**Kick-off: long-range autonomous underwater vehicle**

We are a small firm building survey vehicles to order, each for one research institute. Our customers want ocean turbulence and current profiles from waters that no ship can attend for months. They need an untethered vehicle that leaves from a port or a small ship, works alone and comes back. We expect to build two a year.

What it must do:

- Work at 6000 m, in sea from -2 to 30 °C.
- Cover 6000 km on one set of batteries at about 0.4 m/s, and reach 0.8 m/s against a current.
- Weigh no more than 700 kg in air, the rating of the customers' handling frames.
- Pass fully rigged through a container door 2.3 m wide and 2.2 m high, and be no longer than 5 m.
- Hang from a single ship's hook while still full of water, with the load doubled by a snatch.
- Survive knocks of 12 N m on a steering shaft and 7 N m on the propeller shaft.
- Carry the customers' instruments: a turbulence probe of 89 mm diameter and 8.6 kg, with its tips at least 500 mm ahead of the hull, and two Doppler heads of 200 mm diameter, one looking up and one down.
- Supply 28.8 V, with up to 200 W for the whole vehicle.
- Float level when stopped, and come up even if all power is lost.
- Let the batteries be changed without exposing the electronics to damp.

The build should cost about £450,000, without the customer's instruments. At two a year we can't pay back much tooling, and one vehicle must not need a large stock of different spares.

Processes and suppliers are open.

---

**What the depth and the distance ask**

At 6000 m the sea presses with 61 MPa. At 0.4 m/s, 6000 km takes 4170 hours, so every watt drawn throughout costs 4.2 kWh. Primary lithium thionyl chloride packs hold 3.7 kWh in 9 kg, roughly twice what rechargeable cells give. Ten packs make 37 kWh, which allows 8.9 W for everything. That figure rules the drives and electronics more than the 200 W peak does.

**Two dry spheres in a wet hull**

A dry cylinder would hold the packs neatly, but its hoop stress is twice a sphere's, so it needs about twice the wall. I choose two spheres of 700 mm with 30 mm walls: batteries forward, electronics aft. Either opens alone. A third sphere would add range, but also 750 mm, taking the length to the 5 m limit, and well over 200 kg.

The shell sees 1.5 × 61 / (1 - (320/350)³) = 388 MPa at its inner face. The 7075-T6 forging yields at about 460. Titanium would take perhaps an eighth off the shells' weight, but the cost aim decides for aluminium.

Each pair of hemispheres closes on a ring. A plain 30 mm rim, less the O-ring groove, would bear about 490 MPa, so the rim widens to 358 mm radius and the stress falls to about 320. The spheres' facing poles are only 46 mm apart and a cable plug stands out 52, so all ports go on the outer poles. The wall is thickened there.

**Floating, flying and coming home**

Each sphere displaces about 185 kg of water. Syntactic foam of 580 kg/m³ fills the waist and the end bays, in 34 routed blocks. Steel trim plates on the foam's studs set the balance. The skin floods, so it carries no depth pressure.

Wings 3° nose down work against the surplus buoyancy. Their 627 mm span each side keeps the vehicle inside the door.

A 12 kg steel weight hangs on a release pin under the waist. Dropping it gains 10.6 kg of lift. The pin asks about 60 N and the actuator gives 300. A second battery feeds the release when the main packs fail, and a watchdog latches it if the supervisor falls silent. The weight's eye is a galvanic link that corrodes through in time, even if everything electrical fails.

**A frame that shrinks more than its skin**

Two 6061 stringers run past the spheres and carry the wings. The end frames and arches are polypropylene, which floats and routes easily; aluminium throughout would need more foam. Cold and pressure shrink polypropylene 0.6% more than the phenolic (bakelite) laminate skin. From the tail's fixed screw to its farthest, 914 mm, that is 5.5 mm. The seam holes there are slots that allow 6 mm each way, and the tail frame slides on sleeves where it laps the stringers.

**One hook for a flooded hull**

Trapped water brings the lift to 12 kN, and a snatch to 24 kN. Plastic can't carry that, so a 7075 beam is pinned between the two rings and a bail of cold-drawn 316 passes through it. The beam's worst section is at a bail hole: 3.26 kN m on 35 × 66 mm gives 128 MPa. Under the beam's end pin, 5.75 mm of metal sees 14.4 kN / (2 × 60 × 5.75) = 21 MPa in shear. I estimate 235 MPa at the bail's knees.

**Three drives without a shaft seal**

A 12 mm shaft through a seal would be pushed in with 6.9 kN and would waste power in friction. An oil-filled motor avoids the push, but churns oil for months. I use magnetic couplings: one magnet ring inside a closed titanium can, one outside in the sea.

The propeller and both steering axes share one pod design. The cost aim and the spares decide this, though steering needs only a 15 W motor. The grade 2 housing, 66 mm outside and 48 inside, sees √3 × 61 × 33² / (33² - 24²) = 224 MPa against 275. Its mouth is bored to 50, and the cap's spigot backs the thinner wall there.

- Propeller: 0.22 N m × 26 × 0.8 = 4.6 N m available. I estimate 3.4 needed at 0.8 m/s.
- Rudder and sternplanes: 0.03 × 353 × 0.6 = 6.4 N m available, with 4 needed at most by estimate.

The couplings should slip near 9 N m and spare the gears.

**Steering in a narrow tail**

The rudder and sternplane stocks are 20 mm bars that cross with 10 mm between their faces, so neither needs a yoke. A crank and a tiller, both 60 mm long, form a parallelogram, and the blade follows the pod one to one through ±25°. A plate stops the crank at 30°. Encoders sit on the stocks, so a slipped coupling doesn't lose the blade's angle.

**Making two a year**

Frames, foam, wings and tail blades are routed from plate or slab. Flat steel parts are laser cut, except the 50 mm abort weight, which is flame cut. Fillers, cuffs and propeller blades are sintered nylon, which needs no tool. The pods' housings, cans, caps, magnet hubs and rotors are turned.

Tooling goes only where it pays. Cutting a 60 kg hemisphere from solid would start from over 400 kg of aluminium, so hemispheres are forged and only their working faces machined. This asks for draft on rim, boss and ears. The skin is two shells, each from its own mould. Motors, magnets, ball bearings, connectors and instruments are bought.

**Leads, assembly and battery change**

One battery cable leaves the bow sphere's nose and runs along a stringer to the stern sphere's aft pole, where the other connectors cluster. Inside, looped wires let the dome stand off while they are plugged in.

Both spheres are closed first, then brought to the foam-filled waist. Stringers, beam, tail, sensors and skin follow. To change packs, the mast, fin, sternplanes and their fillers, upper skin, beam and upper foam come off. Once its battery cable is unplugged and the cables over its ring are lifted aside, two bolts free the bow sphere, and the stern sphere stays sealed.

**Check against the brief**

- 6000 m: to be tested. I estimate 450 MPa at the port edges against 460, the thinnest margin here. Every sphere is therefore tested at 61 MPa before it is fitted out, and before release the edges' exact stress and fatigue must be worked out, or the pad thickened.
- Range: missed. At an estimated 9.6 W with instruments off, 37 kWh gives about 5400 km at 0.39 m/s. Instruments shorten it. Even without them, 6000 km needs 37 × 6000 / 5400 = 41 kWh: at least two more packs on a bow rack laid out anew, 18 kg plus 18 × 580 / (1025 - 580) = 23 kg of foam to float them, for which room must still be found. The 3.3 kWh left over gives the instruments only 0.8 W through the 4270 hours; probe and Doppler heads draw 9.5 W. Before release the buyer must choose the shorter range or the added weight, and the instruments' duty.
- 0.8 m/s: to be tested; the torque suffices on paper.
- 700 kg: missed. I estimate 784 kg, mostly because of the shells' walls. That overloads the customers' frames, so 84 kg must come off, or 125 with the added packs and foam, or the buyer agree to a frame with the vehicle, rated for its final weight full of water, now 12 kN, doubled by a snatch, at extra cost.
- Door and length: met. 2081 mm wide over the wing screws, 1770 high, 4250 long with the probe's guard, against 2300, 2200 and 5000.
- Lift: to be tested with a proof load. The beam's 128 MPa passes against over 400. The bail's 235 is too much for soft 316, at about 205, so the parts list must still name cold-drawn bar of class 700, at 350.
- Knocks: to be tested. 12 N m puts 10 MPa on the pin holes in the nylon cuffs, against about 45. The slip torque, and the propeller gearhead at 7 N m, are the doubts, to be cleared up with the makers; too weak a gearhead must be changed.
- Instruments: met. The clamps fit the 89 mm, 8.6 kg probe, its tips stand 585 mm ahead against 500, and the 200 mm Doppler heads have 214 mm openings.
- Power: not shown. The 10 A main fuse passes 288 W at 28.8 V, but each pack's voltage at its 0.7 A share of 200 W, in the cold, has still to be had from the maker.
- Temperature: the slots' 6 mm leaves little over the calculated 5.5, so the plate's shrinkage must be measured before release; to be tested cold.
- Months at sea: no sum yet. Anode life, bearing wear and creep of the titanium pods must be worked out.
- Level floating: to be tested in a tank. I expect 3 kg of surplus, with buoyancy acting only 13 mm above the weight. At 0.4 m/s the wings give about 82 Pa × 0.37 m² × 0.2 = 6 N, against the surplus's 29 N, so level flight at that speed is missed. Steel can't take the surplus out for every sea: at 30 °C the water weighs about 1022 kg/m³ instead of 1025, which costs 0.77 m³ × 3 = 2.3 kg of lift, and the vehicle needs most of its 3 kg to surface there. The trim for each mission's water, and the pitch at which the hull holds down the rest, have still to be worked out; the model has only the one trim.
- Coming up without power: to be tested, by latch and by corrosion.
- Battery change: partly met. The ten main packs change with the stern sphere sealed, though much comes off first. Their own monitoring board is exposed with them, and the release battery sits among the electronics. The board needs a sealed cover and the release battery a pressure housing of its own outside the stern sphere, both of which the model lacks, or the buyer must be asked whether opening only in a dry room will do.
- Cost: not costed. Aluminium spheres, the common pod and routed frames serve it. Parts, tooling and a list of spares have yet to be priced.

The model still has ten main packs and the present bow rack; it lacks the added packs, their foam and any frame to come with the vehicle.

design.py (build123d, millimetres) builds the pieces and their assembly, and ends with product, the parts list, where each made piece names the folder of its shop programs. Its other words: bodies: what moves as one, the first standing still; joins: how the copies of a body hold; joints: a tree, each at 0 in the pose drawn; loops: pins that close a linkage; cables: drawn only; order: each copy with the way it comes from, and how far; show: about six seconds of the product at work; stands: false if it is held, hung or bolted down; yearly: how many are made in a year; spec: the ratings, loads, sizes and flows of such a product; drives: what moves each axis; balances: it walks, flies, swims or balances. Part 1 of 4:

FILE: design.py
"""Long-range autonomous underwater vehicle for 6000 m: two dry spheres in a flooded frame and skin.

x runs aft from the hull's nose, y to starboard, z up from the hull's axis. AFLOAT lifts all of it
until the lower rudder's tip is at z = 0.
"""

import math
from functools import cache

from build123d import *


# ---------------------------------------------------------------- threads and standard parts
PITCH = {3: 0.5, 4: 0.7, 5: 0.8, 6: 1.0, 8: 1.25, 10: 1.5, 14: 2.0, 16: 2.0, 20: 2.5, 24: 3.0, 11.11: 1.27}
CLEAR = {3: 3.4, 4: 4.5, 5: 5.5, 6: 6.6, 8: 9, 10: 11, 16: 17, 20: 21, 24: 25}
CAP_HEAD = {3: 5.5, 4: 7, 5: 8.5, 6: 10, 8: 13, 10: 16, 16: 24}  # ISO 4762
BUTTON_HEAD = {4: (7.6, 2.2), 5: (9.5, 2.75), 6: (10.5, 3.3), 8: (14, 4.4)}  # ISO 7380
KEY = {3: 2.5, 4: 3, 5: 4, 6: 5, 8: 6, 10: 8, 16: 14}
SUNK_HEAD = 22.4  # ISO 10642 M10
NUT = {4: (7, 3.2), 6: (10, 5.2), 8: (13, 6.8), 10: (16, 8.4), 16: (24, 14.8)}  # ISO 4032
LOCK_NUT = {6: 7, 8: 9.2, 10: 11.4, 16: 19.6}  # ISO 7040, over the nylon insert
LOW_LOCK_NUT = {24: (36, 15, 24)}  # DIN 985
THIN_NUT = {5: (8, 2.5)}  # ISO 4035
WASHER = {8: (8.4, 16, 1.6), 10: (10.5, 20, 2)}  # ISO 7089
LARGE_WASHER = {10: (10.5, 30, 2.5), 16: (17, 50, 3)}  # ISO 7093
WAVE_WASHER, DISC_SPRINGS = (6.4, 12, 0.5), (10.2, 20, 2.2)  # DIN 137 and two DIN 2093 back to back, as squeezed; 2.9 high when free
INSERT = {6: (10, 14), 10: (14, 22)}  # outside thread and length
PORT, PORT_REACH = 11.11, 12  # 7/16-20 UNF port of a micro wet-mate connector
NIPPLE_D, NIPPLE_L, PLUG_L = 15.5, 28, 52
SPACER_L, BOARD_T = 10, 2
LEAD_IN = 0.5
CORNER = 10.5  # inside corners of routed plates

# ---------------------------------------------------------------- skin
LENGTH = 3620
HULL_R, NOSE_L, BODY_END, HULL_END = 405, 800, 1700, 3500
SHOULDER_R, CONE = 3400, 15
SKIN = 5
SEAM_STATIONS = [210 + 204 * k for k in range(13)] + [2960]
SEAM_SINGLES = (4, 7, 8, 9)  # stations with an upper screw only
# Cold and at 6000 m polypropylene shrinks 0.6% more than the laminate, aluminium 0.13% less. The skin is fast to the stringers at its
# middle station and to the tail frame at its last; at the others its holes are slots, in which the screws slide so far each way
SEAM_SLIDES = (4, 3, 2, 1, 1, 1, 0, 1, 1, 6, 5, 3, 2, 0)
SEAM_Z = 21
SEAM_WASHER_D, SEAM_WASHER_T = 22, 1.5
INSERT_GAP = 0.1
PROBE_OPENING, DOPPLER_OPENING, STOCK_OPENING = 110, 214, 24
DRAIN_D, DRAINS = 14, ((162, 14), (560, 45), (1460, 17), (1460, 45), (2365, 45), (3015, 45))  # x, degrees from the keel
VENT_W, VENTS = 10, ((1035, 55, 76), (1080, 55, 76), (1655, 43, 63))  # x, from and to degrees above the seam
WEEP_D, WEEP_X, WEEP_ANGLE = 8, 244, 9
SIDE_PORT_D, SIDE_PORT_X, SIDE_PORT_ANGLE, TOP_PORT_X, TOP_PORT_ANGLE = 25, 1965, 10, 1205, 57
BAIL_SLOT = (260, 38)
HOOK_SLOT_X, HOOK_SLOT = 110, (156, 20)
BLISTER_ROWS = ((220, 2525, 178, 138), (295, 2520, 150, 124), (335, 2510, 126, 114), (355, 2502, 110, 108))  # z, x, half length, half width
BLISTER_SCREWS = [(x, 90 + side * angle) for x, angle in ((2440, 18), (2630, 15)) for side in (1, -1)]  # x, degrees from starboard
BLISTER_SEAT = 6

# ---------------------------------------------------------------- pressure spheres
SPHERE_X = (990, 1740)
SPHERE_R, SPHERE_WALL = 350, 30
PORT_BOSS, PLAIN_BOSS, BOSS_DRAFT, BOSS_BLEND = (100, 358), (50, 352), 6, 3  # radius and top
BOSS_TOP, PAD_Z, PAD_BLEND = PORT_BOSS[1], 282, 200  # the pad thickens the wall inward under the ports
SEAT_R, SEAT_BORE_R, SEAT_H, SEAT_RUN_OUT, FORGE_DRAFT = 358, 312, 10, 62, 3
RING_T, RING_R, RING_BORE, RING_CORNER = 40, 360, 612, 5.5
LIP_D, LIP_H, REGISTER_D, REGISTER_H, LIP_LEAD_IN = 627.8, 5, 628, 8, 1
EAR_AT, EAR_R, EAR_T, EAR_DRAFT, EAR_BLEND = 366, 17, 16, 5, 2.5
LUG_AT, LUG_R, LUG_TOP, LUG_SLIDE = 288, 13, -5, 2
HORN_R, HORN_T, HORN_BOLT_Y, FORK_W, FORK_PLAY, FORK_PIN_Z, PIN_HOLE = 397, 18, 381, 100, 0.5, 380, 16.5  # what stands out from a ring
ANODE_D, ANODE_H, ANODE_BOSS, ANODE_Z = 70, 18, 30, -377
MAIN_SEAL, MAIN_SEAL_SEAT, MAIN_GROOVE = (659, 5.33), 672, (7.1, 4.1)  # AS568-395, stretched 2% on the groove's inner wall; groove width and depth
PORT_PITCH = 38
BOW_PORTS = [(0, 0), (PORT_PITCH, 0)]
STERN_PORTS = [(0, 0)] + [(r * math.cos(math.radians(a)), r * math.sin(math.radians(a)))
                          for r, angles in ((PORT_PITCH, range(0, 360, 60)), (2 * PORT_PITCH, range(15, 360, 30))) for a in angles]

# ---------------------------------------------------------------- cells and electronics
PACK_D, PACK_L, PACK_PITCH = 164, 190, 166  # 56 D cells (IEC R20) in three layers
PACK_ROD = 45  # the tie rod passes between the cells, above the pack's axis
PACKS = [(0, 0)] + [(PACK_PITCH * math.cos(math.radians(a)), PACK_PITCH * math.sin(math.radians(a))) for a in (0, 180, 240, 300)]
RACK_RODS = [(x, y + PACK_ROD) for x, y in PACKS]
RACK_R, RACK_T, RACK_CLAMP_T, RACK_CLAMP_R, RACK_ROD_L = 303, 10, 6, 65, 436
RACK_WAYS, RACK_WAY_D, LEAD_HOLE = [(-140, 150), (140, 150)], 60, 14
CHASSIS_T = 4
CHASSIS_WAYS, CHASSIS_WAY_D, GROMMET_LIP = [(-200, 0), (200, 0)], 110, 2
BOARD_EDGE = 5  # from a board's edge to its screws
BATTERY_BOARD, BATTERY_BOARD_AT = (170, 110), (0, 195)
POWER_BOARD, POWER_BOARD_AT = (190, 110), (0, -75)
CONTROL_BOARD, CONTROL_BOARD_AT = (150, 100), (0, 75)
MODULES = {"compass": ((60, 45, 25), (0, 220)), "modem": ((160, 65, 35), (0, 155)), "reserve": ((150, 70, 70), (0, -190)),
           "leak": ((40, 70, 12), (0, -268)), "computer": ((120, 90, 40), (0, 0))}  # size, place
MODULE_EDGE = 10
PACK_SOCKETS, BATTERY_OUTLET, BOW_LEAK_SOCKET, SOCKET_HEIGHT = [(14 * k - 63, -42) for k in range(10)], (0, 8), (66, 42), 6
POWER_SOCKETS = {"battery": (-70, -42), "reserve": (-48, -42), "release": (-28, -42), "thruster": (0, -42), "rudder": (28, -42),
                 "sternplanes": (56, -42), "enable": (-70, 44), "control": (0, 44), "computer": (50, 44)}
DEVICES = ("down Doppler", "up Doppler", "sonar", "probe", "acoustic modem", "satellite modem", "depth", "CTD",
           "rudder encoder", "sternplane encoder", "compass")
CONTROL_SOCKETS = ({name: (17 * k - 59.5, 38) for k, name in enumerate(DEVICES[:8])} | {name: (62, -15 * k) for k, name in enumerate(DEVICES[8:])}
                   | {"power": (0, -42), "leak": (40, -42), "serial": (0, 0)})

# ---------------------------------------------------------------- frame
FRAME_T, FRAME_PLAY = 60, 1
RAIL_START, STERN_BAY_X, SPHERE_ROOM = 60, 2320, 362
STRINGER_Y, TONGUE_Y, TONGUE_TAPER, BOLT_PITCH = 366, 345, 80, 30  # inner faces of a stringer and of its stern tongue
BOW_LAP, STERN_LAP, LAP_GAP, REBATE_ROOM = (680, 880), (1870, 2090), 8, (20, 1)
PROBE_SLOT, BOW_BAY_X, BOW_BAY, STERN_BAY = 60, 490, 150, 200  # half widths of the openings between the rails
BOW_LAP_SCREWS, STERN_LAP_SCREWS = [(725, 380), (850, 380)], [(1905, 360), (2070, 360)]
SLEEVE_D, SLEEVE_HOLE, LAP_SLIDE = 14, 15, 7  # the tail frame slides on the sleeves
ARCH_T, ARCH_PLAY = 40, 2
BOW_ARCH_X, BOW_ARCH_BORE, BOW_ARCH_FEET = 190, 110, (150, 215)
KEEL_ARCH_X, KEEL_ARCH_BORE, KEEL_ARCH_FEET = (480, 2130), 215, (250, 320)
DECK_ARCH_X, DECK_ARCH_BORE, DECK_ARCH_FEET = (520, 2340), 150, (190, 280)
MIDDLE_T, MIDDLE_R = 30, 398
MIDDLE_X = sum(SPHERE_X) / 2
BEAM_W, BEAM_H, BEAM_TOP, BEAM_END, BEAM_TAPER = 60, 66, 397, (22, 31), (30, 150)  # its ends' overhang and height
BAIL_X, BAIL_D, BAIL_BEND, BAIL_THREAD, BAIL_FOOT = 1440, 24, 48, 32, 305
BAIL_LEG = 110
BAIL_PATH = [(-BAIL_LEG, BAIL_FOOT), (-BAIL_LEG, 445), (0, 559), (BAIL_LEG, 445), (BAIL_LEG, BAIL_FOOT)]
HOOK_D, HOOK_BEND, HOOK_THREAD, HOOK_Z = 16, 35, 36, 195
HOOK_COLLAR, HOOK_COLLAR_SLIT, HOOK_COLLAR_SCREW = (34, 13), 1.6, (12.5, 4.5)
HOOK_PATH = [(256, HOOK_Z), (104, HOOK_Z), (24, 250), (122, 338), (164, 306)]
TAIL_WINDOWS = [(2385, 2485, 120), (2860, 3010, 75)]  # from x, to x, half width
STOCK_WINDOW = (3060, 3185, 75)
CABLE_Y, CABLE_Z, CLEAT_X = 372, (53, 62, 71), (920, 1810)  # the cables that run above the stringers
CLEAT_L, CLEAT_H, CLEAT_WALL, CLEAT_SLOT, CLEAT_FOOT, CLEAT_SCREW = 16, 49, 4, 8.4, 6, 15
ENABLE_Y, ENABLE_Z, ENABLE_BLOCK, ENABLE_SCREWS = -373, -68, (56, 52, 28), 19  # the switch behind the port side's opening
KEY_D, KEY_IN, KEY_OUT, KEY_GRIP, KEY_MAGNET, KEEPER_T = 20, 22, 16, 18, (12, 6), 2  # its magnet key

# ---------------------------------------------------------------- buoyancy, ballast and release
FOAM_T, FOAM_R, FOAM_CAVITY, FOAM_LAND, FOAM_BOSS = 95, 396, 356, 7, 64
FOAM_GAP, FOAM_WAY = 34, 80  # from the middle planes to the blocks, and to the cable ways' far side
FOAM_STUD_AT, FOAM_STUD_ANGLES, FOAM_STUD_L = 371, (25, 65), 630
BAY_FOAM, DECK_FOAM, DOME_FOAM = (320, 130), (350, 130), (368, 160)  # outer and inner radius
BAY_STUDS, DECK_STUD_L, KEEL_STUD_L = [(-170, 190), (170, 190)], 355, 280
WEIGHT_L, WEIGHT_T, WEIGHT_TOP, WEIGHT_BOTTOM = 280, 50, -288, -403
WEIGHT_PLAY, WEIGHT_NOTCH, TIMED_LINK = 1.5, -305, (26, 16)
RELEASE_Z, RELEASE_PIN, RELEASE_STROKE = -252, 10, 16
EYE_BUSH, EYE_FLANGE, EYE_FLANGE_T = (12.05, 14, 17), 20, 1  # flanged polymer bush
EYE_Z = RELEASE_Z - (EYE_BUSH[0] - RELEASE_PIN) / 2
ACTUATOR_D, ACTUATOR_L, ACTUATOR_FLANGE, ACTUATOR_FLANGE_T, ACTUATOR_SCREWS = 44, 86, 64, 6, 27
TRIM = (380, 45, 16)  # with foam of 580 and laminate of 1800 kg/m3 it floats level by 3 kg; buoyancy acts 13 above its weight, 8 after an abort

# ---------------------------------------------------------------- sensors
PROBE_D, PROBE_FRONT, PROBE_REAR, PROBE_TIPS = 89, -465, 420, -585
GUARD_RINGS, GUARD_RING_D, GUARD_RING_W, GUARD_AT, GUARD_ROD, GUARD_FRONT = (-465, -340), 100, 24, 55, 11, -630
CLAMP_X, CLAMP_T, CLAMP_W, CLAMP_H, CLAMP_BOLTS = (85, 365), 25, 180, 35, 75
CLAMP_R, CLAMP_LUG, CLAMP_SLIT, CLAMP_SCREW_Z = 56, 36, 7, -68
CHIN_X, CHIN_T, CHIN_W, CHIN_BAR, CHIN_STEM, CHIN_SCREWS = 140, 30, 200, 50, 44, 75
SONAR_D, SONAR_Z, SONAR_FRONT, CTD_D, CTD_Z, CTD_FRONT, NOSE_SENSOR_REAR = 56, -172, -58, 26, -124, -66, 240
SENSOR_SCREW_L = 16
DOPPLER_D, DOPPLER_H, DOPPLER_BODY_D, DOPPLER_BODY_H, DOPPLER_BEAM = 200, 156, 130, 85, 20
DOPPLER_FACE_D, DOPPLER_FACE_AT, DOPPLER_PCD, DOPPLER_PLUG_Z = 74, 58, 100, 40
DOWN_DOPPLER, UP_DOPPLER = (2010, -296), (2500, 226)  # x, and z of the back
BRACKET_T, BRACKET_W, BRACKET_NOSE, BRACKET_REACH, BRACKET_FLANGE, BRACKET_SCREWS = 4, 110, 50, 120, 68, (40, 46)
MODEM_AT, MODEM_D, MODEM_H, MODEM_SCREWS, MODEM_PLUG_Z = (290, -120), 90, 200, 28, 30
MAST_FOOT, MAST_RAKE, MAST_D, MAST_WALL, MAST_L, MAST_TOP = (2657, -130), 7.5, 30, 3, 645, 1095
MAST_CAP_L, MAST_CAP_SPIGOT, BEACON_L, WHIP_D, WHIP_L = 25, 30, 190, 10, 140
SOCKET_W, SOCKET_T, SOCKET_D, SOCKET_H, SOCKET_SCREWS, SOCKET_CLAMP, SOCKET_LUG, MAST_DRAIN = 70, 8, 44, 70, 26, (27, 54), 24, 14

# ---------------------------------------------------------------- wings and tail blades
WING_X, WING_Z, WING_CHORD, WING_T, WING_SPAN, WING_INCIDENCE = 1605, -14, 295, 35, 627, 3
WING_TIP_T, TRAILING_EDGE = 4, 3
SPAR_AT, SPAR_D, WING_RODS_AT, WING_ROD_D = 103, 20, (54, 223), 8
SPAR_ROOT, SPAR_THREAD, SPAR_PLAY, TOMMY_D, TOMMY_AT = STRINGER_Y, 20, 0.1, 6, 40
SPAR_L = HULL_R + WING_SPAN - SPAR_ROOT - 0.2
RUDDER_X, RUDDER_ROOT, PLANE_X, PLANE_ROOT = 3110, 175, 3140, 167
PLANE_ANGLE, BLADE_TRAVEL = 12, 25
BLADE_SPAN, BLADE_CHORDS, BLADE_NOSES, BLADE_THICKNESS = 500, (245, 133), (-85, 20), 0.15
CUFF_H, CUFF_SCREWS, CUFF_SCREW_Z, CUFF_SEAT = 115, (-25, 76), 66, 8.5
TENON, TENON_T, TENON_FOOT, TENON_CORNER = (-45, 92), 12, 54, 5.5
STOCK_D, STOCK_PLAY, STOCK_IN_CUFF, STOCK_IN_FIN, PIN_D, PIN_Z = 20, 0.1, 49, 150, 6, 20
PIN_L, FIN_PIN_L, PIN_BORE = 35, 45, 3.8  # ISO 8750 coiled spring pins, as fitted; 6.25 to 6.5 across when free
WEDGE_GAP, WEDGE_SCREWS, WEDGE_SEAT, WEDGE_OPENING = 2, (62, 100), 8, 10
WEDGE_BED, WEDGE_LAND = 1.5, (20, 60)  # the glue under a rudder wedge, and the land that sets its thickness
FIN_NOSE, FIN_CHORD, FIN_T, FIN_SPAN, FIN_RAKE = -77, 240, 46, 555, 8
FIN_SCREWS = [(behind, height) for behind in (28, 183) for height in (60, 280, 490)]  # behind the leading edge, above the root
FIN_SEAT, FIN_PIN_Z = 7, 90
FIN_ROOM, FIN_ROOM_DEPTH, FIN_LEAD_X, FIN_LEAD_D, FIN_LEAD_SLOT = (45, 174, 175, 505), 8, 20, 14, 28
FIN_AERIALS, AERIAL_STEM, AERIAL_STEM_L = (60, 100, 155), 12, 50  # behind the leading edge
COAX_PLUG, COAX_NIPPLE = (11, 26), 8

# ---------------------------------------------------------------- steering gear
BUSH_D, BUSH_L, BUSH_FLANGE, BUSH_FLANGE_T, BUSH_PRESS = 25, 30, 32, 3, 0.08
COLLAR_D, COLLAR_L = 32, 14  # DIN 705 A20
BUSH_PLAY, COLLAR_PLAY = 0.3, 1  # plastics shrink by up to 1% in the cold at 61 MPa
ENCODER, ENCODER_BORE, ENCODER_SCREWS = (70, 40, 18), 36, 27
RUDDER_ARCH_BORE, RUDDER_ARCH_FLAT, RUDDER_ARCH_STEP, RUDDER_ARCH_FOOT = 100, 48, (104, 46), 116
RUDDER_POD_X, PLANE_POD_X, PLANE_POD_Y = 2760, 2560, 40
PLANE_POD_SLOT, PLANE_POD_WINDOW = -235, (60, 195)
ARM, ARM_END_R, CRANK_T, TILLER_T, TILLER_HUB = 60, 12, 10, 16, 40
LINK_W, LINK_T, LINK_Z, LINK_BUSH = 20, 8, 8, 12
SHOULDER_D, SHOULDER_L, SHOULDER_HEAD = 10, 10, 16  # ISO 7379
POST_D = 16
STOP_ANGLE, STOP_T, STOP_W, STOP_Y = 30, 3, 104, (-58, 22)

# ---------------------------------------------------------------- drive pod; z from the housing's front face
POD_D, POD_L, POD_BORE, POD_WALL, POD_FLANGE, POD_FLANGE_T = 66, 176, 48, 12, 100, 12
POD_MOUNT = [(x, y) for x in (-42, 42) for y in (-14, 14)]
POD_RECESS, POD_RECESS_H, POD_THROAT = 44, 2, 24
FACE_SEAL, FACE_GROOVE = (48, 2.5), (3.3, 1.9)
CAP_T, CAP_SPIGOT, CAP_SPIGOT_L, CAP_PCD, CAP_SEAL, CAP_GROOVE = 14, 50, 14, 58, (46, 2.5), (3.4, 5)
CAP_LEAD_IN, CAP_RECESS = (2, 20), (26, 10)  # length and angle of the ramp for its seal; room for the plug's wires
DRIVE_BOARD_D, DRIVE_BOARD_SCREWS, MOTOR_PADS, PHASE_PITCH = 46, 18, (10, 0), 11.5
GEARHEAD_D, GEARHEAD_L, GEARHEAD_PILOT, GEARHEAD_PCD, MOTOR_D, GEARMOTOR_L = 42, 62, 28, 35, 40, 126  # planetary gearhead, size 42
SHAFT_D, SHAFT_L, KEY_W, KEYWAY_TO = 12, 25, 4, 7.8  # DIN 6885 key
MAGNET_Z, MAGNET_L, INNER_MAGNET, OUTER_MAGNET = 21, 36, (22, 32), (47, 59)
HUB_NECK, HUB_START, HUB_SCREW_Z, HUB_RELIEF = 20, -6, 6, 16.5
CAN_FLANGE, CAN_FLANGE_T, CAN_PCD, CAN_D, CAN_BORE, CAN_FLOOR, CAN_END, CAN_SHOULDER = 76, 10, 64, 46, 33, 59, 68, 19
BEARING, BEARING_Z, CLIP = (15, 32, 9), 75, (12, 23, 1.3)  # 6002; DIN 6799
STUB_END = 89
ROTOR_D, ROTOR_START, ROTOR_ROOM, ROTOR_FLOOR, ROTOR_THROAT, ROTOR_PCD = 66, 15, 47.5, 69, 28, 56
ROTOR_END = BEARING_Z + BEARING[2]
GLUE_GAP, CLIP_ROOM = 0.05, 26
GUIDE_PLAY, GUIDE_NOSE, GUIDE_START = 0.35, 54, 10.5  # the play is that of the dry ring, which swells in the sea

# ---------------------------------------------------------------- propeller
HUB_X, HUB_D, HUB_L, SPINNER_D, SPINNER_PILOT, SPINNER_TIP = 3506, 84, 62, 74, 30, 16
SPINNER_L = LENGTH - HUB_X - HUB_L
SHANK_D, SHANK_Z, SHANK_FROM, SHANK_SCREW, HUB_SEAT, SPINNER_REACH = 28, 32, 12, 24, 6, 19
PROPELLER_PITCH, PROPELLER_ANGLE = 420, 6  # left-handed
PROPELLER_ROWS = ((30, 52, 34, 0), (60, 62, 22, 0), (100, 80, 15, -2), (150, 96, 11.5, -2), (200, 102, 9, 2),
                  (245, 96, 7, 10), (275, 80, 5, 18), (292, 58, 4, 25), (300, 34, 3, 29))  # radius, chord, thickness, skew

AXIS_Z = RUDDER_ROOT + BLADE_SPAN
AFLOAT = Pos(0, 0, AXIS_Z)
DECK = FRAME_T / 2
SIDES = (1, -1)  # starboard, port
X, Y, Z = Vector(1, 0, 0), Vector(0, 1, 0), Vector(0, 0, 1)
UP = (Align.CENTER, Align.CENTER, Align.MIN)
DOWN = (Align.CENTER, Align.CENTER, Align.MAX)
FLIP = Rot(0, 180, 0)


# ================================================================ geometry shared by several pieces
def sin(degrees):
    return math.sin(math.radians(degrees))


def cos(degrees):
    return math.cos(math.radians(degrees))


def tan(degrees):
    return math.tan(math.radians(degrees))


def circle_of(diameter, count, start=0):
    """Points on a pitch circle."""
    return [(diameter / 2 * cos(start + 360 * k / count), diameter / 2 * sin(start + 360 * k / count)) for k in range(count)]


def at_height(points, z):
    return [Pos(x, y, z) for x, y in points]


def facing(origin, way):
    """A place whose z points the given way."""
    return Location(Plane(origin, z_dir=way))


def station(x):
    """The cross section at x: its x is to starboard, its y up, its z aft."""
    return Location(Plane.YZ.offset(x))


def hull_radius(x, inset=0):
    """Half an ellipse, a parallel body, an arc and a cone."""
    radius, shoulder = HULL_R - inset, SHOULDER_R - inset
    if x < NOSE_L:
        return radius * math.sqrt(max(1 - ((NOSE_L - x) / (NOSE_L - inset)) ** 2, 0))
    on_arc = min(max(x - BODY_END, 0), shoulder * sin(CONE))
    return radius - shoulder + math.sqrt(shoulder ** 2 - on_arc ** 2) - max(x - BODY_END - on_arc, 0) * tan(CONE)


def on_hull(x, angle):
    """The place on the skin at x, so many degrees up from starboard, with z pointing out."""
    slope = hull_radius(x + 0.5) - hull_radius(x - 0.5)
    out = Vector(0, cos(angle), sin(angle))
    return facing(X * x + out * hull_radius(x), out - X * slope)


def hull_outline():
    """The skin's section on one side of the axis."""
    with BuildSketch() as outline:
        for inset, mode in ((0, Mode.ADD), (SKIN, Mode.SUBTRACT)):
            cone_x = BODY_END + (SHOULDER_R - inset) * sin(CONE)
            cone_start = (cone_x, hull_radius(cone_x, inset))
            with BuildLine():
                EllipticalCenterArc((NOSE_L, 0), NOSE_L - inset, HULL_R - inset, start_angle=90, arc_size=90)
                Line((NOSE_L, HULL_R - inset), (BODY_END, HULL_R - inset))
                RadiusArc((BODY_END, HULL_R - inset), cone_start, SHOULDER_R - inset)
                Polyline(cone_start, (HULL_END, hull_radius(HULL_END, inset)), (HULL_END, 0), (inset, 0))
            make_face(mode=mode)
    return outline.sketch


def stern_outline(start, end, play):
    """The hull's solid section between two stations aft of the parallel body, a little oversize."""
    with BuildSketch() as outline:
        with BuildLine():
            crown = [(x, hull_radius(x) + play) for x in (start + (end - start) * k / 8 for k in range(9))]
            Spline(*crown)
            Polyline(crown[-1], (end, 0), (start, 0), crown[0])
        make_face()
    return outline.sketch


def frame_edge(x):
    """Half the width of the level frame: its corners just clear the skin."""
    return math.sqrt(hull_radius(x, SKIN) ** 2 - DECK ** 2) - FRAME_PLAY


def edge_points(start, end, count, side=1):
    """Points on the frame's edge, closer together at the start."""
    return [(x, side * frame_edge(x)) for x in (start + (end - start) * (k / count) ** 1.5 for k in range(count + 1))]


def foil_points(chord, thickness, edge):
    """One side of a symmetric four-digit NACA section with a blunt trailing edge."""
    shares = [(k / 12) ** 2 for k in range(13)]
    return [(chord * s, 5 * thickness * (0.2969 * s ** 0.5 - 0.126 * s - 0.3516 * s ** 2 + 0.2843 * s ** 3 - 0.1036 * s ** 4) + s * edge / 2)
            for s in shares]


def foil(chord, thickness, edge, side=0):
    """The section with its leading edge at the origin; a side of 1 or -1 gives half of it."""
    with BuildSketch() as section:
        with BuildLine():
            points = foil_points(chord, thickness, edge)
            Spline(*points[::-1], *[(x, -y) for x, y in points[1:]])
            Line((chord, -edge / 2), (chord, edge / 2))
        make_face()
        if side:
            split(bisect_by=Plane((0, 0, 0), z_dir=Y * side))
    return section.sketch


def blade_section(height):
    """The tail blades' section, so far from their root; the stock is at the origin."""
    share = height / BLADE_SPAN
    chord = BLADE_CHORDS[0] + share * (BLADE_CHORDS[1] - BLADE_CHORDS[0])
    nose = BLADE_NOSES[0] + share * (BLADE_NOSES[1] - BLADE_NOSES[0])
    return Pos(nose, 0, height) * foil(chord, chord * BLADE_THICKNESS, TRAILING_EDGE * chord / BLADE_CHORDS[0])


def inside_corners(sketch):
    """The corners of a sketch in which a cutter leaves its radius."""
    face = sketch.face()
    return [corner for corner in sketch.vertices()
            if sum(face.is_inside(Vector(corner) + Vector(x, y)) for x, y in circle_of(1, 16, 5)) > 9]


def tapped(size, reach):
    """The steps of a blind tapped hole for a screw that goes in so far."""
    pitch = PITCH[size]
    return (size, reach + 2 * pitch), (size - pitch, reach + 4 * pitch)


def insert_hole(size):
    """The steps of the tapped hole for an insert with that inside thread."""
    return tapped(*INSERT[size])


def bore(places, *steps):
    """Holes down the -z of each place; a step is a diameter and its depth."""
    with Locations(*places):
        for diameter, depth in steps:
            Cylinder(diameter / 2, depth, align=DOWN, mode=Mode.SUBTRACT)


def countersunk(places, depth):
    """Holes for M10 countersunk screws."""
    with Locations(*places):
        Cylinder(CLEAR[10] / 2, depth, align=DOWN, mode=Mode.SUBTRACT)
    with Locations(*[place * Pos(0, 0, 1) for place in places]):
        Cone(1, SUNK_HEAD / 2 + 1, SUNK_HEAD / 2, align=DOWN, mode=Mode.SUBTRACT)


def drum(diameter, start, end, mode=Mode.ADD):
    """A cylinder on the z axis between two heights."""
    with Locations((0, 0, start)):
        Cylinder(diameter / 2, end - start, align=UP, mode=mode)


def groove(inner, outer, start, end):
    """Takes a ring away between two diameters and two heights."""
    with BuildSketch(Plane.XZ) as section:
        with Locations((inner / 2, start)):
            Rectangle((outer - inner) / 2, end - start, align=Align.MIN)
    revolve(section.sketch, Axis.Z, mode=Mode.SUBTRACT)


def rims(part, *wanted):
    """The circular edges about the z axis at the given diameters and heights."""
    return [edge for edge in part.edges().filter_by(GeomType.CIRCLE)
            if any(abs(2 * edge.radius - diameter) < 0.01 and (edge.arc_center - Z * z).length < 0.01 for diameter, z in wanted)]


def board_screws(size, centre=(0, 0)):
    return [(centre[0] + sx * (size[0] / 2 - BOARD_EDGE), centre[1] + sy * (size[1] / 2 - BOARD_EDGE)) for sx in SIDES for sy in SIDES]


def module_screws(size, centre=(0, 0)):
    return [(centre[0] + side * (size[0] / 2 - MODULE_EDGE), centre[1]) for side in SIDES]


def fin_point(behind, height):
    """x and z in the fin of a point so far behind its raked leading edge."""
    return FIN_NOSE + behind + height * tan(FIN_RAKE), height


# ---------------------------------------------------------------- places that several pieces share
SEAM_HOLES = [(on_hull(x, 90 - side * math.degrees(math.acos(z / hull_radius(x)))), SEAM_SLIDES[k])
              for z in (SEAM_Z, -SEAM_Z) for side in SIDES for k, x in enumerate(SEAM_STATIONS) if z > 0 or k not in SEAM_SINGLES]
SEAM = [place for place, _ in SEAM_HOLES]
UNDER_SEAM = [place * Pos(0, 0, -SKIN) for place in SEAM]
EARS = circle_of(2 * EAR_AT, 4, 45)
LUGS = circle_of(2 * LUG_AT, 4, 45)
FOAM_STUDS = [(FOAM_STUD_AT * cos(a), FOAM_STUD_AT * sin(a)) for a in FOAM_STUD_ANGLES]
WAIST_STUDS = [point for a in FOAM_STUD_ANGLES for point in circle_of(2 * FOAM_STUD_AT, 4, a)]
RAIL_BOLTS = [facing((MIDDLE_X, side * (frame_edge(MIDDLE_X) - 0.3), z), Y * side) for side in SIDES for z in (BOLT_PITCH / 2, -BOLT_PITCH / 2)]
BAIL_SCREWS = [facing((BAIL_X + side * BAIL_LEG, -BEAM_W / 2, BEAM_TOP - BEAM_H / 2), -Y) for side in SIDES]
CLEATS = [Pos(x, side * CABLE_Y, DECK) * Rot(0, 0, 90 + 90 * side) for x in CLEAT_X for side in SIDES]
WING = Pos(WING_X + SPAR_AT, 0, WING_Z) * Rot(0, -WING_INCIDENCE, 0) * Pos(-SPAR_AT, 0, 0)  # leading edge, on the middle plane
MAST = Pos(*MAST_FOOT, DECK) * Rot(0, MAST_RAKE, 0)
MAST_CLAMP = MAST * facing((SOCKET_CLAMP[0], -SOCKET_LUG / 2, SOCKET_CLAMP[1]), -Y)
MAST_NUT = MAST_CLAMP * Pos(0, 0, -SOCKET_LUG) * FLIP
RUDDER_POD = Pos(RUDDER_POD_X, 0, DECK + POD_FLANGE_T)
PLANE_POD = Location(Plane((PLANE_POD_X, PLANE_POD_Y, 0), x_dir=X, z_dir=Y))
THRUSTER_POD = station(HUB_X - ROTOR_END)
TAIL_END = HUB_X - ROTOR_END - POD_FLANGE_T
PODS = [THRUSTER_POD, RUDDER_POD, PLANE_POD]
RUDDER_SIDES = [Location(Plane((RUDDER_X, 0, 0), x_dir=X, z_dir=Z * side)) for side in SIDES]
PLANE_SIDES = [Location(Plane((PLANE_X, 0, 0), x_dir=X, z_dir=Y * side)) for side in SIDES]
ENCODERS = [Pos(RUDDER_X, 0, -RUDDER_ARCH_BORE) * Rot(0, 0, 90), Location(Plane((PLANE_X, -STOCK_WINDOW[2], 0), x_dir=X, z_dir=Y))]
ENCODER_HOLES = [(-ENCODER_SCREWS, 0), (ENCODER_SCREWS, 0)]
WEDGE_SCREW_SEATS = [Pos(x, 0, round(hull_radius(PLANE_X + x)) + WEDGE_SEAT) for x in WEDGE_SCREWS]
SENSOR_KEY = Vector(CHIN_X + CHIN_T / 2, SONAR_Z, SONAR_Z)  # where a key passes the skin to both sensors' set screws
SENSOR_SCREWS = [facing((SENSOR_KEY.X, 0, z), SENSOR_KEY - Vector(SENSOR_KEY.X, 0, z)) * Pos(0, 0, diameter / 2 + SENSOR_SCREW_L)
                 for diameter, z in ((SONAR_D, SONAR_Z), (CTD_D, CTD_Z))]
BLISTER_SEATS = [on_hull(x, angle) for x, angle in BLISTER_SCREWS]
ENABLE_SEATS = [Pos(SIDE_PORT_X + side * ENABLE_SCREWS, ENABLE_Y + ENABLE_BLOCK[2] / 2, -DECK) * FLIP for side in SIDES]


def spar_places(positions, y):
    """Places on the wing's rods, so far out from the middle, pointing to the tips."""
    return [WING * facing((x, side * y, 0), Y * side) for side in SIDES for x in positions]


def on_side(places, side):
    return [place for place in places if place.position.Y * side > 0]


def seam_carrier(place):
    """The piece that holds a seam screw's insert; at the laps the plastic lies above the stringer."""
    x, above = place.position.X, place.position.Z > 0
    return "rail" if x < BOW_LAP[above] else "tail frame" if x > STERN_LAP[not above] else "stringer"


# ================================================================ skin
def fairing_slots(side):
    """Plan of the openings that are moulded into the upper (1) or lower (-1) fairing."""
    with BuildSketch() as slots:
        with Locations(((UP_DOPPLER if side > 0 else DOWN_DOPPLER)[0], 0)):
            Circle(DOPPLER_OPENING / 2)
        if side > 0:
            with Locations((BAIL_X, 0)):
                SlotOverall(*BAIL_SLOT)
            with Locations((HOOK_SLOT_X, 0)):
                SlotOverall(*HOOK_SLOT)
            with Locations((RUDDER_X + FIN_LEAD_X / 2, 0)):
                SlotCenterToCenter(FIN_LEAD_X, FIN_LEAD_SLOT)
            for x, low, high in VENTS:
                with Locations(*[(x, way * HULL_R * (cos(low) + cos(high)) / 2) for way in SIDES]):
                    Ellipse(VENT_W / 2, HULL_R * (cos(low) - cos(high)) / 2)
        else:
            with Locations((MIDDLE_X, 0)):
                RectangleRounded(WEIGHT_L + 12, WEIGHT_T + 12, 6)
            with Locations((RUDDER_X, 0)):
                Circle(STOCK_OPENING / 2)
    return slots.sketch


def fairing_holes(side):
    """The holes of the upper (1) or lower (-1) fairing: a place outside the skin, diameter, depth."""
    clear = Pos(0, 0, 4)
    holes = [(place * clear, CLEAR[6], 14) for place, slide in SEAM_HOLES if place.position.Z * side > 0 and not slide]
    for place in PLANE_SIDES:
        holes.append((place * Pos(0, 0, PLANE_ROOT), STOCK_OPENING, 50))
        holes += [(place * seat, WEDGE_OPENING, 20) for seat in WEDGE_SCREW_SEATS]
    if side > 0:
        holes += [(place * clear * Rot(0, 0, 45), CLEAR[4], 14) for place in BLISTER_SEATS]
        holes += [(MAST * Pos(0, 0, 240), MAST_D + 5, 90), (MAST_CLAMP * Pos(0, 0, 125), 10, 40)]
        holes += [(on_hull(TOP_PORT_X, 90 + way * (90 - TOP_PORT_ANGLE)) * clear, SIDE_PORT_D, 14) for way in SIDES]
    else:
        holes += [(facing((SENSOR_KEY.X, way * (20 - SENSOR_KEY.Y), SENSOR_KEY.Z), Y * way), DRAIN_D, 50) for way in SIDES]
        holes += [(on_hull(x, -90 + way * angle) * clear, DRAIN_D, 14) for x, angle in DRAINS for way in SIDES]
        holes += [(on_hull(WEEP_X, -90 + way * (90 - WEEP_ANGLE)) * clear, WEEP_D, 14) for way in SIDES]
        holes += [(on_hull(SIDE_PORT_X, -90 + way * (90 - SIDE_PORT_ANGLE)) * clear, SIDE_PORT_D, 14) for way in SIDES]
        holes += [(place, CLEAR[SPAR_D], 20) for place in spar_places([SPAR_AT], HULL_R + 4)]
        holes += [(place, CLEAR[WING_ROD_D], 20) for place in spar_places(WING_RODS_AT, HULL_R + 4)]
        holes += [(facing((20, 0, z), -X), diameter + 3, 110) for diameter, z in ((SONAR_D, SONAR_Z), (CTD_D, CTD_Z))]
    return holes


def seam_slots(side):
    """The seam's slots in the upper (1) or lower (-1) fairing: a plane outside the skin whose x runs along the hull, and the slide."""
    planes = [(Plane(place * Pos(0, 0, 4)), slide) for place, slide in SEAM_HOLES if place.position.Z * side > 0 and slide]
    return [(Plane(plane.origin, X - plane.z_dir * plane.z_dir.X, plane.z_dir), slide) for plane, slide in planes]


def seam_slot(slide):
    with BuildSketch() as slot:
        SlotCenterToCenter(2 * slide, CLEAR[6])
    return slot.face()


def fairing(side):
    with BuildPart() as part:
        revolve(hull_outline(), Axis((0, 0, 0), X * side), 180)
        bore([facing((0, 0, 0), -X)], (PROBE_OPENING, 30))
        extrude(fairing_slots(side), HULL_R + 10, dir=Z * side, mode=Mode.SUBTRACT)
        add([place * Solid.make_cylinder(diameter / 2, depth, Plane.XY.offset(-depth)) for place, diameter, depth in fairing_holes(side)],
            mode=Mode.SUBTRACT)
        extrude([plane * seam_slot(slide) for plane, slide in seam_slots(side)], -14, mode=Mode.SUBTRACT)
    return part.part


@cache
def make_upper_fairing():
    return fairing(1)


@cache
def make_lower_fairing():
    return fairing(-1)


@cache
def make_blister():
    """The collar that fairs the upward Doppler head into the stern."""
    with BuildPart() as part:
        for z, x, half_length, half_width in BLISTER_ROWS:
            with BuildSketch(Plane((x, 0, z))):
                Ellipse(half_length, half_width)
        loft()
        revolve(Rot(-90, 0, 0) * stern_outline(2300, 2750, 0.05), Axis.X, mode=Mode.SUBTRACT)
        bore([Pos(UP_DOPPLER[0], 0, HULL_R)], (DOPPLER_D + 8, 200))
        bore([place * Pos(0, 0, 90) for place in BLISTER_SEATS], (9, 90 - BLISTER_SEAT), (CLEAR[4], 95))
    return part.part


# ================================================================ spheres
def dome_section(boss, stock=0):
    """Half the section of a hemisphere's outside, with its boss and widened rim; stock stands on both faces."""
    rim, (radius, top) = RING_T / 2, boss
    with BuildSketch() as section:
        Circle(SPHERE_R)
        Polygon((0, rim), (radius + (top - rim) * tan(BOSS_DRAFT), rim), (radius - stock * tan(BOSS_DRAFT), top + stock), (0, top + stock), align=None)
        Polygon((0, 0), (SEAT_R + rim * tan(FORGE_DRAFT), 0), (SEAT_R - SEAT_H * tan(FORGE_DRAFT), rim + SEAT_H),
                (math.sqrt(SPHERE_R ** 2 - SEAT_RUN_OUT ** 2), SEAT_RUN_OUT), (0, SEAT_RUN_OUT), align=None)
        with Locations((0, rim - stock)):
            Rectangle(HULL_R, HULL_R, align=Align.MIN, mode=Mode.INTERSECT)
        fillet(section.vertices().filter_by_position(Axis.Y, PAD_Z, top - 1), BOSS_BLEND)
    return section.sketch


def room_section(padded):
    """Half the section of its inside."""
    rim, inner, top = RING_T / 2, SPHERE_R - SPHERE_WALL, PAD_Z if padded else SPHERE_R
    with BuildSketch() as section:
        Circle(inner)
        Polygon((0, 0), (SEAT_BORE_R + rim * tan(FORGE_DRAFT), 0), (SEAT_BORE_R - (top - rim) * tan(FORGE_DRAFT), top), (0, top), align=None,
                mode=Mode.INTERSECT)
        fillet([corner for corner in section.vertices() if corner.X > 1 and corner.Y > rim], PAD_BLEND)
    return section.sketch


def eared_dome(boss, stock=0):
    """The forging's outside."""
    rim = RING_T / 2
    with BuildPart() as part:
        revolve(Plane.XZ * dome_section(boss, stock), Axis.Z)
        with BuildSketch(Plane.XY.offset(rim - stock)):
            with PolarLocations(EAR_AT - EAR_R, 4, 45):
                SlotCenterToCenter(2 * EAR_R, 2 * (EAR_R + stock * tan(EAR_DRAFT)))
        extrude(amount=EAR_T + stock, taper=EAR_DRAFT)
        roots = [edge for edge in part.edges() if edge.length < 3 * EAR_R and math.hypot((edge @ 0.5).X, (edge @ 0.5).Y) < SEAT_R + 0.01]
        fillet([edge for edge in roots if rim < (edge @ 0.5).Z < rim + EAR_T + 0.01], EAR_BLEND)
    return part.part


def hemisphere(ports):
    """Its centre is the sphere's, its pole on +z. The ears also take the eye bolts by which it is handled."""
    # At 6000 m: 400 MPa in the shell, 310 on the seat, and 450 at the edges of the ports; the forging yields at about 460.
    rim = RING_T / 2
    with BuildPart() as part:
        add(eared_dome(PORT_BOSS if ports else PLAIN_BOSS))
        revolve(Plane.XZ * room_section(bool(ports)), Axis.Z, mode=Mode.SUBTRACT)
        drum(REGISTER_D, 0, rim + REGISTER_H, Mode.SUBTRACT)
        chamfer(rims(part, (REGISTER_D, rim)), LIP_LEAD_IN)
        bore(at_height(EARS, rim + EAR_T), (CLEAR[10], EAR_T))
        if ports:
            bore(at_height(ports, BOSS_TOP), tapped(PORT, PORT_REACH)[0], (PORT - PITCH[PORT], BOSS_TOP - PAD_Z + 1))
    return part.part


@cache
def make_inner_hemisphere():
    return hemisphere([])


@cache
def make_bow_hemisphere():
    return hemisphere(BOW_PORTS)


@cache
def make_stern_hemisphere():
    return hemisphere(STERN_PORTS)


@cache
def make_equator_ring():
    """Carries both hemispheres and what stands inside them. Its horns lie on the stringers and its fork takes the lifting beam,
    so that no hole goes in under the seat."""
    face, top = RING_T / 2, RING_T / 2 + LIP_H
    with BuildPart() as part:
        with BuildSketch() as outline:
            with Locations((0, DECK)):
                Rectangle(2 * HORN_R, HORN_T, align=(Align.CENTER, Align.MIN))
            Rectangle(FORK_W, HORN_R, align=(Align.CENTER, Align.MIN))
            Rectangle(BEAM_W + 2 * FORK_PLAY, HORN_R, align=(Align.CENTER, Align.MIN), mode=Mode.SUBTRACT)
            Rectangle(ANODE_BOSS, -ANODE_Z, align=(Align.CENTER, Align.MAX))
            Circle(HORN_R, mode=Mode.INTERSECT)
            Circle(RING_R)
            with Locations(*EARS):
                Circle(EAR_R)
            fillet(inside_corners(outline.sketch_local), RING_CORNER)
        extrude(amount=face, both=True)
        drum(LIP_D, -top, top)
        chamfer(rims(part, (LIP_D, -top), (LIP_D, top)), LIP_LEAD_IN)
        drum(RING_BORE, LUG_TOP, top, Mode.SUBTRACT)
        with BuildSketch(Plane.XY.offset(-top)) as opening:
            Circle(RING_BORE / 2)
            with PolarLocations(LUG_AT + LUG_R, 4, 45):
                SlotCenterToCenter(2 * LUG_R, 2 * LUG_R, mode=Mode.SUBTRACT)
            fillet([corner for corner in opening.vertices() if Vector(corner).length > RING_BORE / 2 - 0.01 and abs(corner.Y) > 1], CORNER)
        extrude(amount=top + LUG_TOP, mode=Mode.SUBTRACT)
        for start in (face - MAIN_GROOVE[1], -face):
            groove(MAIN_SEAL_SEAT, MAIN_SEAL_SEAT + 2 * MAIN_GROOVE[0], start, start + MAIN_GROOVE[1])
        bore(at_height(EARS, face), (10, RING_T))
        bore(at_height(LUGS, LUG_TOP), (8, top))
        countersunk([facing((side * HORN_BOLT_Y, DECK + HORN_T, 0), Y) for side in SIDES], HORN_T)
        bore([facing((FORK_W / 2, FORK_PIN_Z, 0), X)], (PIN_HOLE, FORK_W))
        bore([facing((0, ANODE_Z, 0), -Y)], *tapped(8, 12))
    return part.part


def lug_slots(thickness):
    """At 6000 m the ring's lugs move in by 1 mm; what stands on them does not shrink."""
    with BuildSketch() as slots:
        with PolarLocations(LUG_AT, 4, 45):
            SlotCenterToCenter(2 * LUG_SLIDE, CLEAR[8])
    extrude(slots.sketch, thickness, mode=Mode.SUBTRACT)

@cache
def make_rack_plate():
    with BuildPart() as part:
        drum(2 * RACK_R, 0, RACK_T)
        bore(at_height(RACK_RODS, RACK_T), (CLEAR[10], RACK_T))
        lug_slots(RACK_T)
        bore(at_height(module_screws(*MODULES["leak"]), RACK_T), (CLEAR[4], RACK_T))
        bore(at_height(RACK_WAYS, RACK_T), (RACK_WAY_D, RACK_T))
        bore(at_height(board_screws(BATTERY_BOARD, BATTERY_BOARD_AT), RACK_T), (3, RACK_T))
    return part.part


@cache
def make_rack_clamp():
    with BuildPart() as part:
        with BuildSketch() as outline:
            Polygon(*[PACKS[k] for k in (2, 3, 4, 1)], align=None)
            offset(amount=RACK_CLAMP_R)
        extrude(amount=RACK_CLAMP_T)
        bore(at_height(RACK_RODS, RACK_CLAMP_T), (CLEAR[10], RACK_CLAMP_T))
        bore(at_height(PACKS, RACK_CLAMP_T), (LEAD_HOLE, RACK_CLAMP_T))
    return part.part


@cache
def make_chassis():
    with BuildPart() as part:
        drum(2 * RACK_R, 0, CHASSIS_T)
        lug_slots(CHASSIS_T)
        bore(at_height(CHASSIS_WAYS, CHASSIS_T), (CHASSIS_WAY_D, CHASSIS_T))
        for size, centre in MODULES.values():
            bore(at_height(module_screws(size, centre), CHASSIS_T), (CLEAR[4], CHASSIS_T))
        for size, centre in ((POWER_BOARD, POWER_BOARD_AT), (CONTROL_BOARD, CONTROL_BOARD_AT)):
            bore(at_height(board_screws(size, centre), CHASSIS_T), (3, CHASSIS_T))
    return part.part


def board(size):
    with BuildPart() as part:
        with BuildSketch():
            RectangleRounded(*size, 3)
        extrude(amount=BOARD_T)
        bore(at_height(board_screws(size), BOARD_T), (3.2, BOARD_T))
    return part.part


@cache
def make_battery_board():
    return board(BATTERY_BOARD)


@cache
def make_power_board():
    return board(POWER_BOARD)


@cache
def make_control_board():
    return board(CONTROL_BOARD)


@cache
def make_drive_board():
    with BuildPart() as part:
        drum(DRIVE_BOARD_D, 0, BOARD_T)
        bore(at_height(circle_of(2 * DRIVE_BOARD_SCREWS, 2), BOARD_T), (3.2, BOARD_T))
        bore(at_height([(MOTOR_PADS[0], k * PHASE_PITCH) for k in (-1, 0, 1)], BOARD_T), (1.6, BOARD_T))  # the motor's three wires
    return part.part


# ================================================================ frame
def insert_holes(carrier, sides=(1,)):
    """Tapped holes for the inserts of the seam screws that a piece carries."""
    bore([place for side in sides for place in on_side(UNDER_SEAM, side) if seam_carrier(place) == carrier], *insert_hole(6))


def rebate_corners(bow, side=1):
    """The corners of the room for a stringer's tongue, in the underside of a bow rail or of the tail frame."""
    along, across = REBATE_ROOM
    (start, end), inner = (BOW_LAP, STRINGER_Y) if bow else (STERN_LAP, TONGUE_Y)
    return [(x, side * y) for x, y in ((start - along, inner - across), (end + along, inner - across), (end + along, HULL_R + along), (start - along, HULL_R + along))]


def rebate(bow, side=1):
    with BuildSketch() as room:
        Polygon(*rebate_corners(bow, side)[::side], align=None)
        fillet(room.vertices(), CORNER)
    extrude(room.sketch, DECK, dir=-Z, mode=Mode.SUBTRACT)


@cache
def make_starboard_stringer():
    """Runs past both spheres; carries the bow rail and the tail frame on its tongues, and the wing."""
    # 45 MPa under the bare tail's weight, with the skin off; a slap of 300 Nm on the wing bears on the spar's socket with 90 MPa
    with BuildPart() as part:
        with BuildSketch(Plane.XY.offset(-DECK)) as plan:
            with BuildLine():
                bow, stern = edge_points(BOW_LAP[0], NOSE_L, 4), edge_points(BODY_END, STERN_LAP[1], 6)
                Spline(*bow)
                Line(bow[-1], stern[0])
                Spline(*stern)
                Polyline(stern[-1], (STERN_LAP[1], TONGUE_Y), (STERN_LAP[0], TONGUE_Y), (STERN_LAP[0] - TONGUE_TAPER, STRINGER_Y),
                         (BOW_LAP[0], STRINGER_Y), bow[0])
            make_face()
            fillet(plan.vertices().sort_by_distance((STERN_LAP[0] - TONGUE_TAPER, STRINGER_Y))[0], TONGUE_TAPER)
        extrude(amount=FRAME_T)
        with Locations(*[(start, 0, 0) for start in (BOW_LAP[1] - LENGTH, STERN_LAP[0])]):
            Box(LENGTH, HULL_R, DECK, align=Align.MIN, mode=Mode.SUBTRACT)
        bore(at_height(BOW_LAP_SCREWS + STERN_LAP_SCREWS, 0), (10, DECK))
        bore([Pos(x, HORN_BOLT_Y, DECK) for x in SPHERE_X], *tapped(10, 22))
        countersunk(on_side(RAIL_BOLTS, 1), HULL_R - STRINGER_Y)
        for diameter, positions in ((SPAR_D, [SPAR_AT]), (WING_ROD_D, WING_RODS_AT)):  # the plain bar bears in the socket's mouth
            bore(on_side(spar_places(positions, HULL_R), 1), (diameter + 2 * SPAR_PLAY, HULL_R - SPAR_ROOT - SPAR_THREAD), (diameter, FRAME_T))
        bore([place * Pos(0, -CLEAT_SCREW) for place in on_side(CLEATS, 1)], *tapped(5, 14))
        insert_holes("stringer")
    return part.part


@cache
def make_port_stringer():
    with BuildPart() as part:
        add(make_starboard_stringer())
        mirror(about=Plane.XZ, mode=Mode.REPLACE)
        bore(ENABLE_SEATS, *tapped(6, 13))
    return part.part


@cache
def make_starboard_rail():
    """Runs from the nose to the bow sphere, where it lies on a stringer."""
    end = BOW_LAP[1] - LAP_GAP
    with BuildPart() as part:
        with BuildSketch(Plane.XY.offset(-DECK)) as plan:
            with BuildLine():
                bow = edge_points(RAIL_START, NOSE_L, 14)
                Spline(*bow)
                Polyline(bow[-1], (end, frame_edge(end)), (end, BOW_BAY), (BOW_BAY_X, BOW_BAY), (BOW_BAY_X, PROBE_SLOT), (RAIL_START, PROBE_SLOT), bow[0])
            make_face()
            with Locations((SPHERE_X[0], 0)):
                Circle(SPHERE_ROOM, mode=Mode.SUBTRACT)
            fillet(inside_corners(plan.sketch_local), CORNER)
        extrude(amount=FRAME_T)
        rebate(True)
        bore(at_height(BOW_LAP_SCREWS, DECK), (SLEEVE_HOLE, DECK))
        bore([Pos(x + ARCH_T / 2, y, DECK) for x, feet in ((BOW_ARCH_X, BOW_ARCH_FEET), (KEEL_ARCH_X[0], KEEL_ARCH_FEET), (DECK_ARCH_X[0], DECK_ARCH_FEET))
              for y in feet], (CLEAR[10], FRAME_T))
        bore([Pos(x + CLAMP_T / 2, CLAMP_BOLTS, DECK) for x in CLAMP_X], *tapped(8, 25))
        bore([Pos(CHIN_X + CHIN_T / 2, CHIN_SCREWS, DECK)], (CLEAR[8], FRAME_T))
        bore([Pos(MODEM_AT[0] + side * MODEM_SCREWS, -MODEM_AT[1], DECK) for side in SIDES], (CLEAR[6], FRAME_T))
        insert_holes("rail")
    return part.part


@cache
def make_port_rail():
    with BuildPart() as part:
        add(make_starboard_rail())
        mirror(about=Plane.XZ, mode=Mode.REPLACE)
    return part.part


@cache
def make_tail_frame():
    """One plate that carries the three pods, the sternplane bushes and the mast; its two arms lie on the stringers."""
    slot, front = POD_D + 2, STERN_LAP[0] + LAP_GAP
    shoulder = PLANE_POD_Y - POD_FLANGE_T
    with BuildPart() as part:
        with BuildSketch(Plane.XY.offset(-DECK)) as plan:
            with BuildLine():
                starboard, port = (edge_points(front, TAIL_END, 30, side) for side in SIDES)
                Spline(*starboard)
                Spline(*port)
                Line(starboard[-1], port[-1])
                Polyline(starboard[0], (front, STERN_BAY), (STERN_BAY_X, STERN_BAY), (STERN_BAY_X, -STERN_BAY), (front, -STERN_BAY), port[0])
            make_face()
            with Locations((SPHERE_X[1], 0)):
                Circle(SPHERE_ROOM, mode=Mode.SUBTRACT)
            for start, end, half in (*TAIL_WINDOWS, STOCK_WINDOW, (STOCK_WINDOW[1] - 1, TAIL_END + 1, slot / 2)):
                with Locations((start, 0)):
                    Rectangle(end - start, 2 * half, align=(Align.MIN, Align.CENTER), mode=Mode.SUBTRACT)
            with Locations((PLANE_POD_X, shoulder)):
                Rectangle(slot, shoulder - PLANE_POD_SLOT, align=(Align.CENTER, Align.MAX), mode=Mode.SUBTRACT)
                Rectangle(2 * PLANE_POD_WINDOW[0] + 4, PLANE_POD_WINDOW[1] - shoulder, align=(Align.CENTER, Align.MIN), mode=Mode.SUBTRACT)
            fillet(inside_corners(plan.sketch_local), CORNER)
        extrude(amount=FRAME_T)
        for side in SIDES:
            rebate(False, side)
        with BuildSketch():
            with Locations(*[(x, side * y) for x, y in STERN_LAP_SCREWS for side in SIDES]):
                SlotCenterToCenter(2 * LAP_SLIDE, SLEEVE_HOLE)
        extrude(amount=DECK, mode=Mode.SUBTRACT)
        bore([Pos(x + ARCH_T / 2, side * y, DECK) for x, feet in ((KEEL_ARCH_X[1], KEEL_ARCH_FEET), (DECK_ARCH_X[1], DECK_ARCH_FEET))
              for y in feet for side in SIDES], (CLEAR[10], FRAME_T))
        bore([Pos(RUDDER_POD_X, 0, DECK)], (slot, FRAME_T))
        bore([Pos(*MAST_FOOT, DECK)], (MAST_DRAIN, FRAME_T))
        bore([Pos(MAST_FOOT[0] + sx * SOCKET_SCREWS, MAST_FOOT[1] + sy * SOCKET_SCREWS, DECK) for sx in SIDES for sy in SIDES], *tapped(6, 17))
        bore([Pos(RUDDER_X, side * RUDDER_ARCH_FOOT, DECK) for side in SIDES], (INSERT[6][0], FRAME_T))
        bore([pod * place for pod in PODS for place in at_height(POD_MOUNT, -POD_FLANGE_T)], *insert_hole(6))
        bore([PLANE_POD * place for place in at_height(POD_MOUNT, frame_edge(STERN_BAY_X) - PLANE_POD_Y)], (CLEAR[10], 170))  # for tap and key
        bore([place * Pos(0, 0, PLANE_ROOT) for place in PLANE_SIDES], (BUSH_D, PLANE_ROOT - STOCK_WINDOW[2]))
        bore([place * seat for place in PLANE_SIDES for seat in WEDGE_SCREW_SEATS], *tapped(5, 35))
        bore([ENCODERS[1] * place for place in at_height(ENCODER_HOLES, 0)], *tapped(4, 12))
        insert_holes("tail frame", SIDES)
    return part.part


@cache
def make_middle_frame():
    """Stands between the spheres; holds the foam, guides the abort weight and carries its release."""
    with BuildPart() as part:
        with BuildSketch() as outline:
            Circle(MIDDLE_R)
            with Locations((0, RING_R)):
                Rectangle(2 * STRINGER_Y, 2 * HULL_R, align=(Align.CENTER, Align.MAX), mode=Mode.INTERSECT)
            with Locations((0, BEAM_TOP - BEAM_H - CORNER)):
                Rectangle(2 * FOAM_GAP, HULL_R, align=(Align.CENTER, Align.MIN), mode=Mode.SUBTRACT)
            with Locations((0, WEIGHT_NOTCH)):
                Rectangle(WEIGHT_T + 2 * WEIGHT_PLAY, HULL_R, align=(Align.CENTER, Align.MAX), mode=Mode.SUBTRACT)
            fillet(inside_corners(outline.sketch_local), CORNER)
        extrude(amount=MIDDLE_T)
        bore(at_height(WAIST_STUDS, MIDDLE_T), (CLEAR[8], MIDDLE_T))
        bore([Pos(0, RELEASE_Z, MIDDLE_T)], (RELEASE_PIN + 0.2, MIDDLE_T))
        bore([Pos(x, RELEASE_Z + y, MIDDLE_T) for x, y in circle_of(2 * ACTUATOR_SCREWS, 4, 45)], *tapped(4, 14))
        bore([facing((0, WEIGHT_NOTCH, MIDDLE_T / 2), -Y)], *tapped(8, 24))  # for the transit screw
        bore([facing((side * STRINGER_Y, way * BOLT_PITCH / 2, MIDDLE_T / 2), X * side) for side in SIDES for way in SIDES], *insert_hole(10))
    return part.part


def arch(x, bore_radius, feet):
    """Starts a half ring that stands on the frame and clears the skin at x, with holes for inserts in its feet."""
    drum(2 * round(hull_radius(x, SKIN) - ARCH_PLAY), 0, ARCH_T)
    drum(2 * bore_radius, 0, ARCH_T, Mode.SUBTRACT)
    split(bisect_by=Plane((0, DECK, 0), z_dir=Y))
    bore([facing((side * y, DECK, ARCH_T / 2), -Y) for y in feet for side in SIDES], *insert_hole(10))


def bracket_holes(doppler_z):
    return [Pos(side * BRACKET_SCREWS[0], abs(doppler_z) - BRACKET_SCREWS[1], ARCH_T) for side in SIDES]


@cache
def make_bow_arch():
    with BuildPart() as part:
        arch(BOW_ARCH_X, BOW_ARCH_BORE, BOW_ARCH_FEET)
        bore([Pos(0, HOOK_Z, ARCH_T)], (CLEAR[HOOK_D], ARCH_T))
    return part.part


@cache
def make_keel_arch():
    with BuildPart() as part:
        arch(KEEL_ARCH_X[1] + ARCH_T, KEEL_ARCH_BORE, KEEL_ARCH_FEET)
        bore(bracket_holes(DOWN_DOPPLER[1]), (8, ARCH_T))
        bore(at_height(BAY_STUDS, ARCH_T), (CLEAR[8], ARCH_T))
    return part.part


@cache
def make_deck_arch():
    with BuildPart() as part:
        arch(DECK_ARCH_X[1] + ARCH_T, DECK_ARCH_BORE, DECK_ARCH_FEET)
        bore(bracket_holes(UP_DOPPLER[1]), (8, ARCH_T))
        bore(at_height(BAY_STUDS, ARCH_T), (CLEAR[8], ARCH_T))
    return part.part
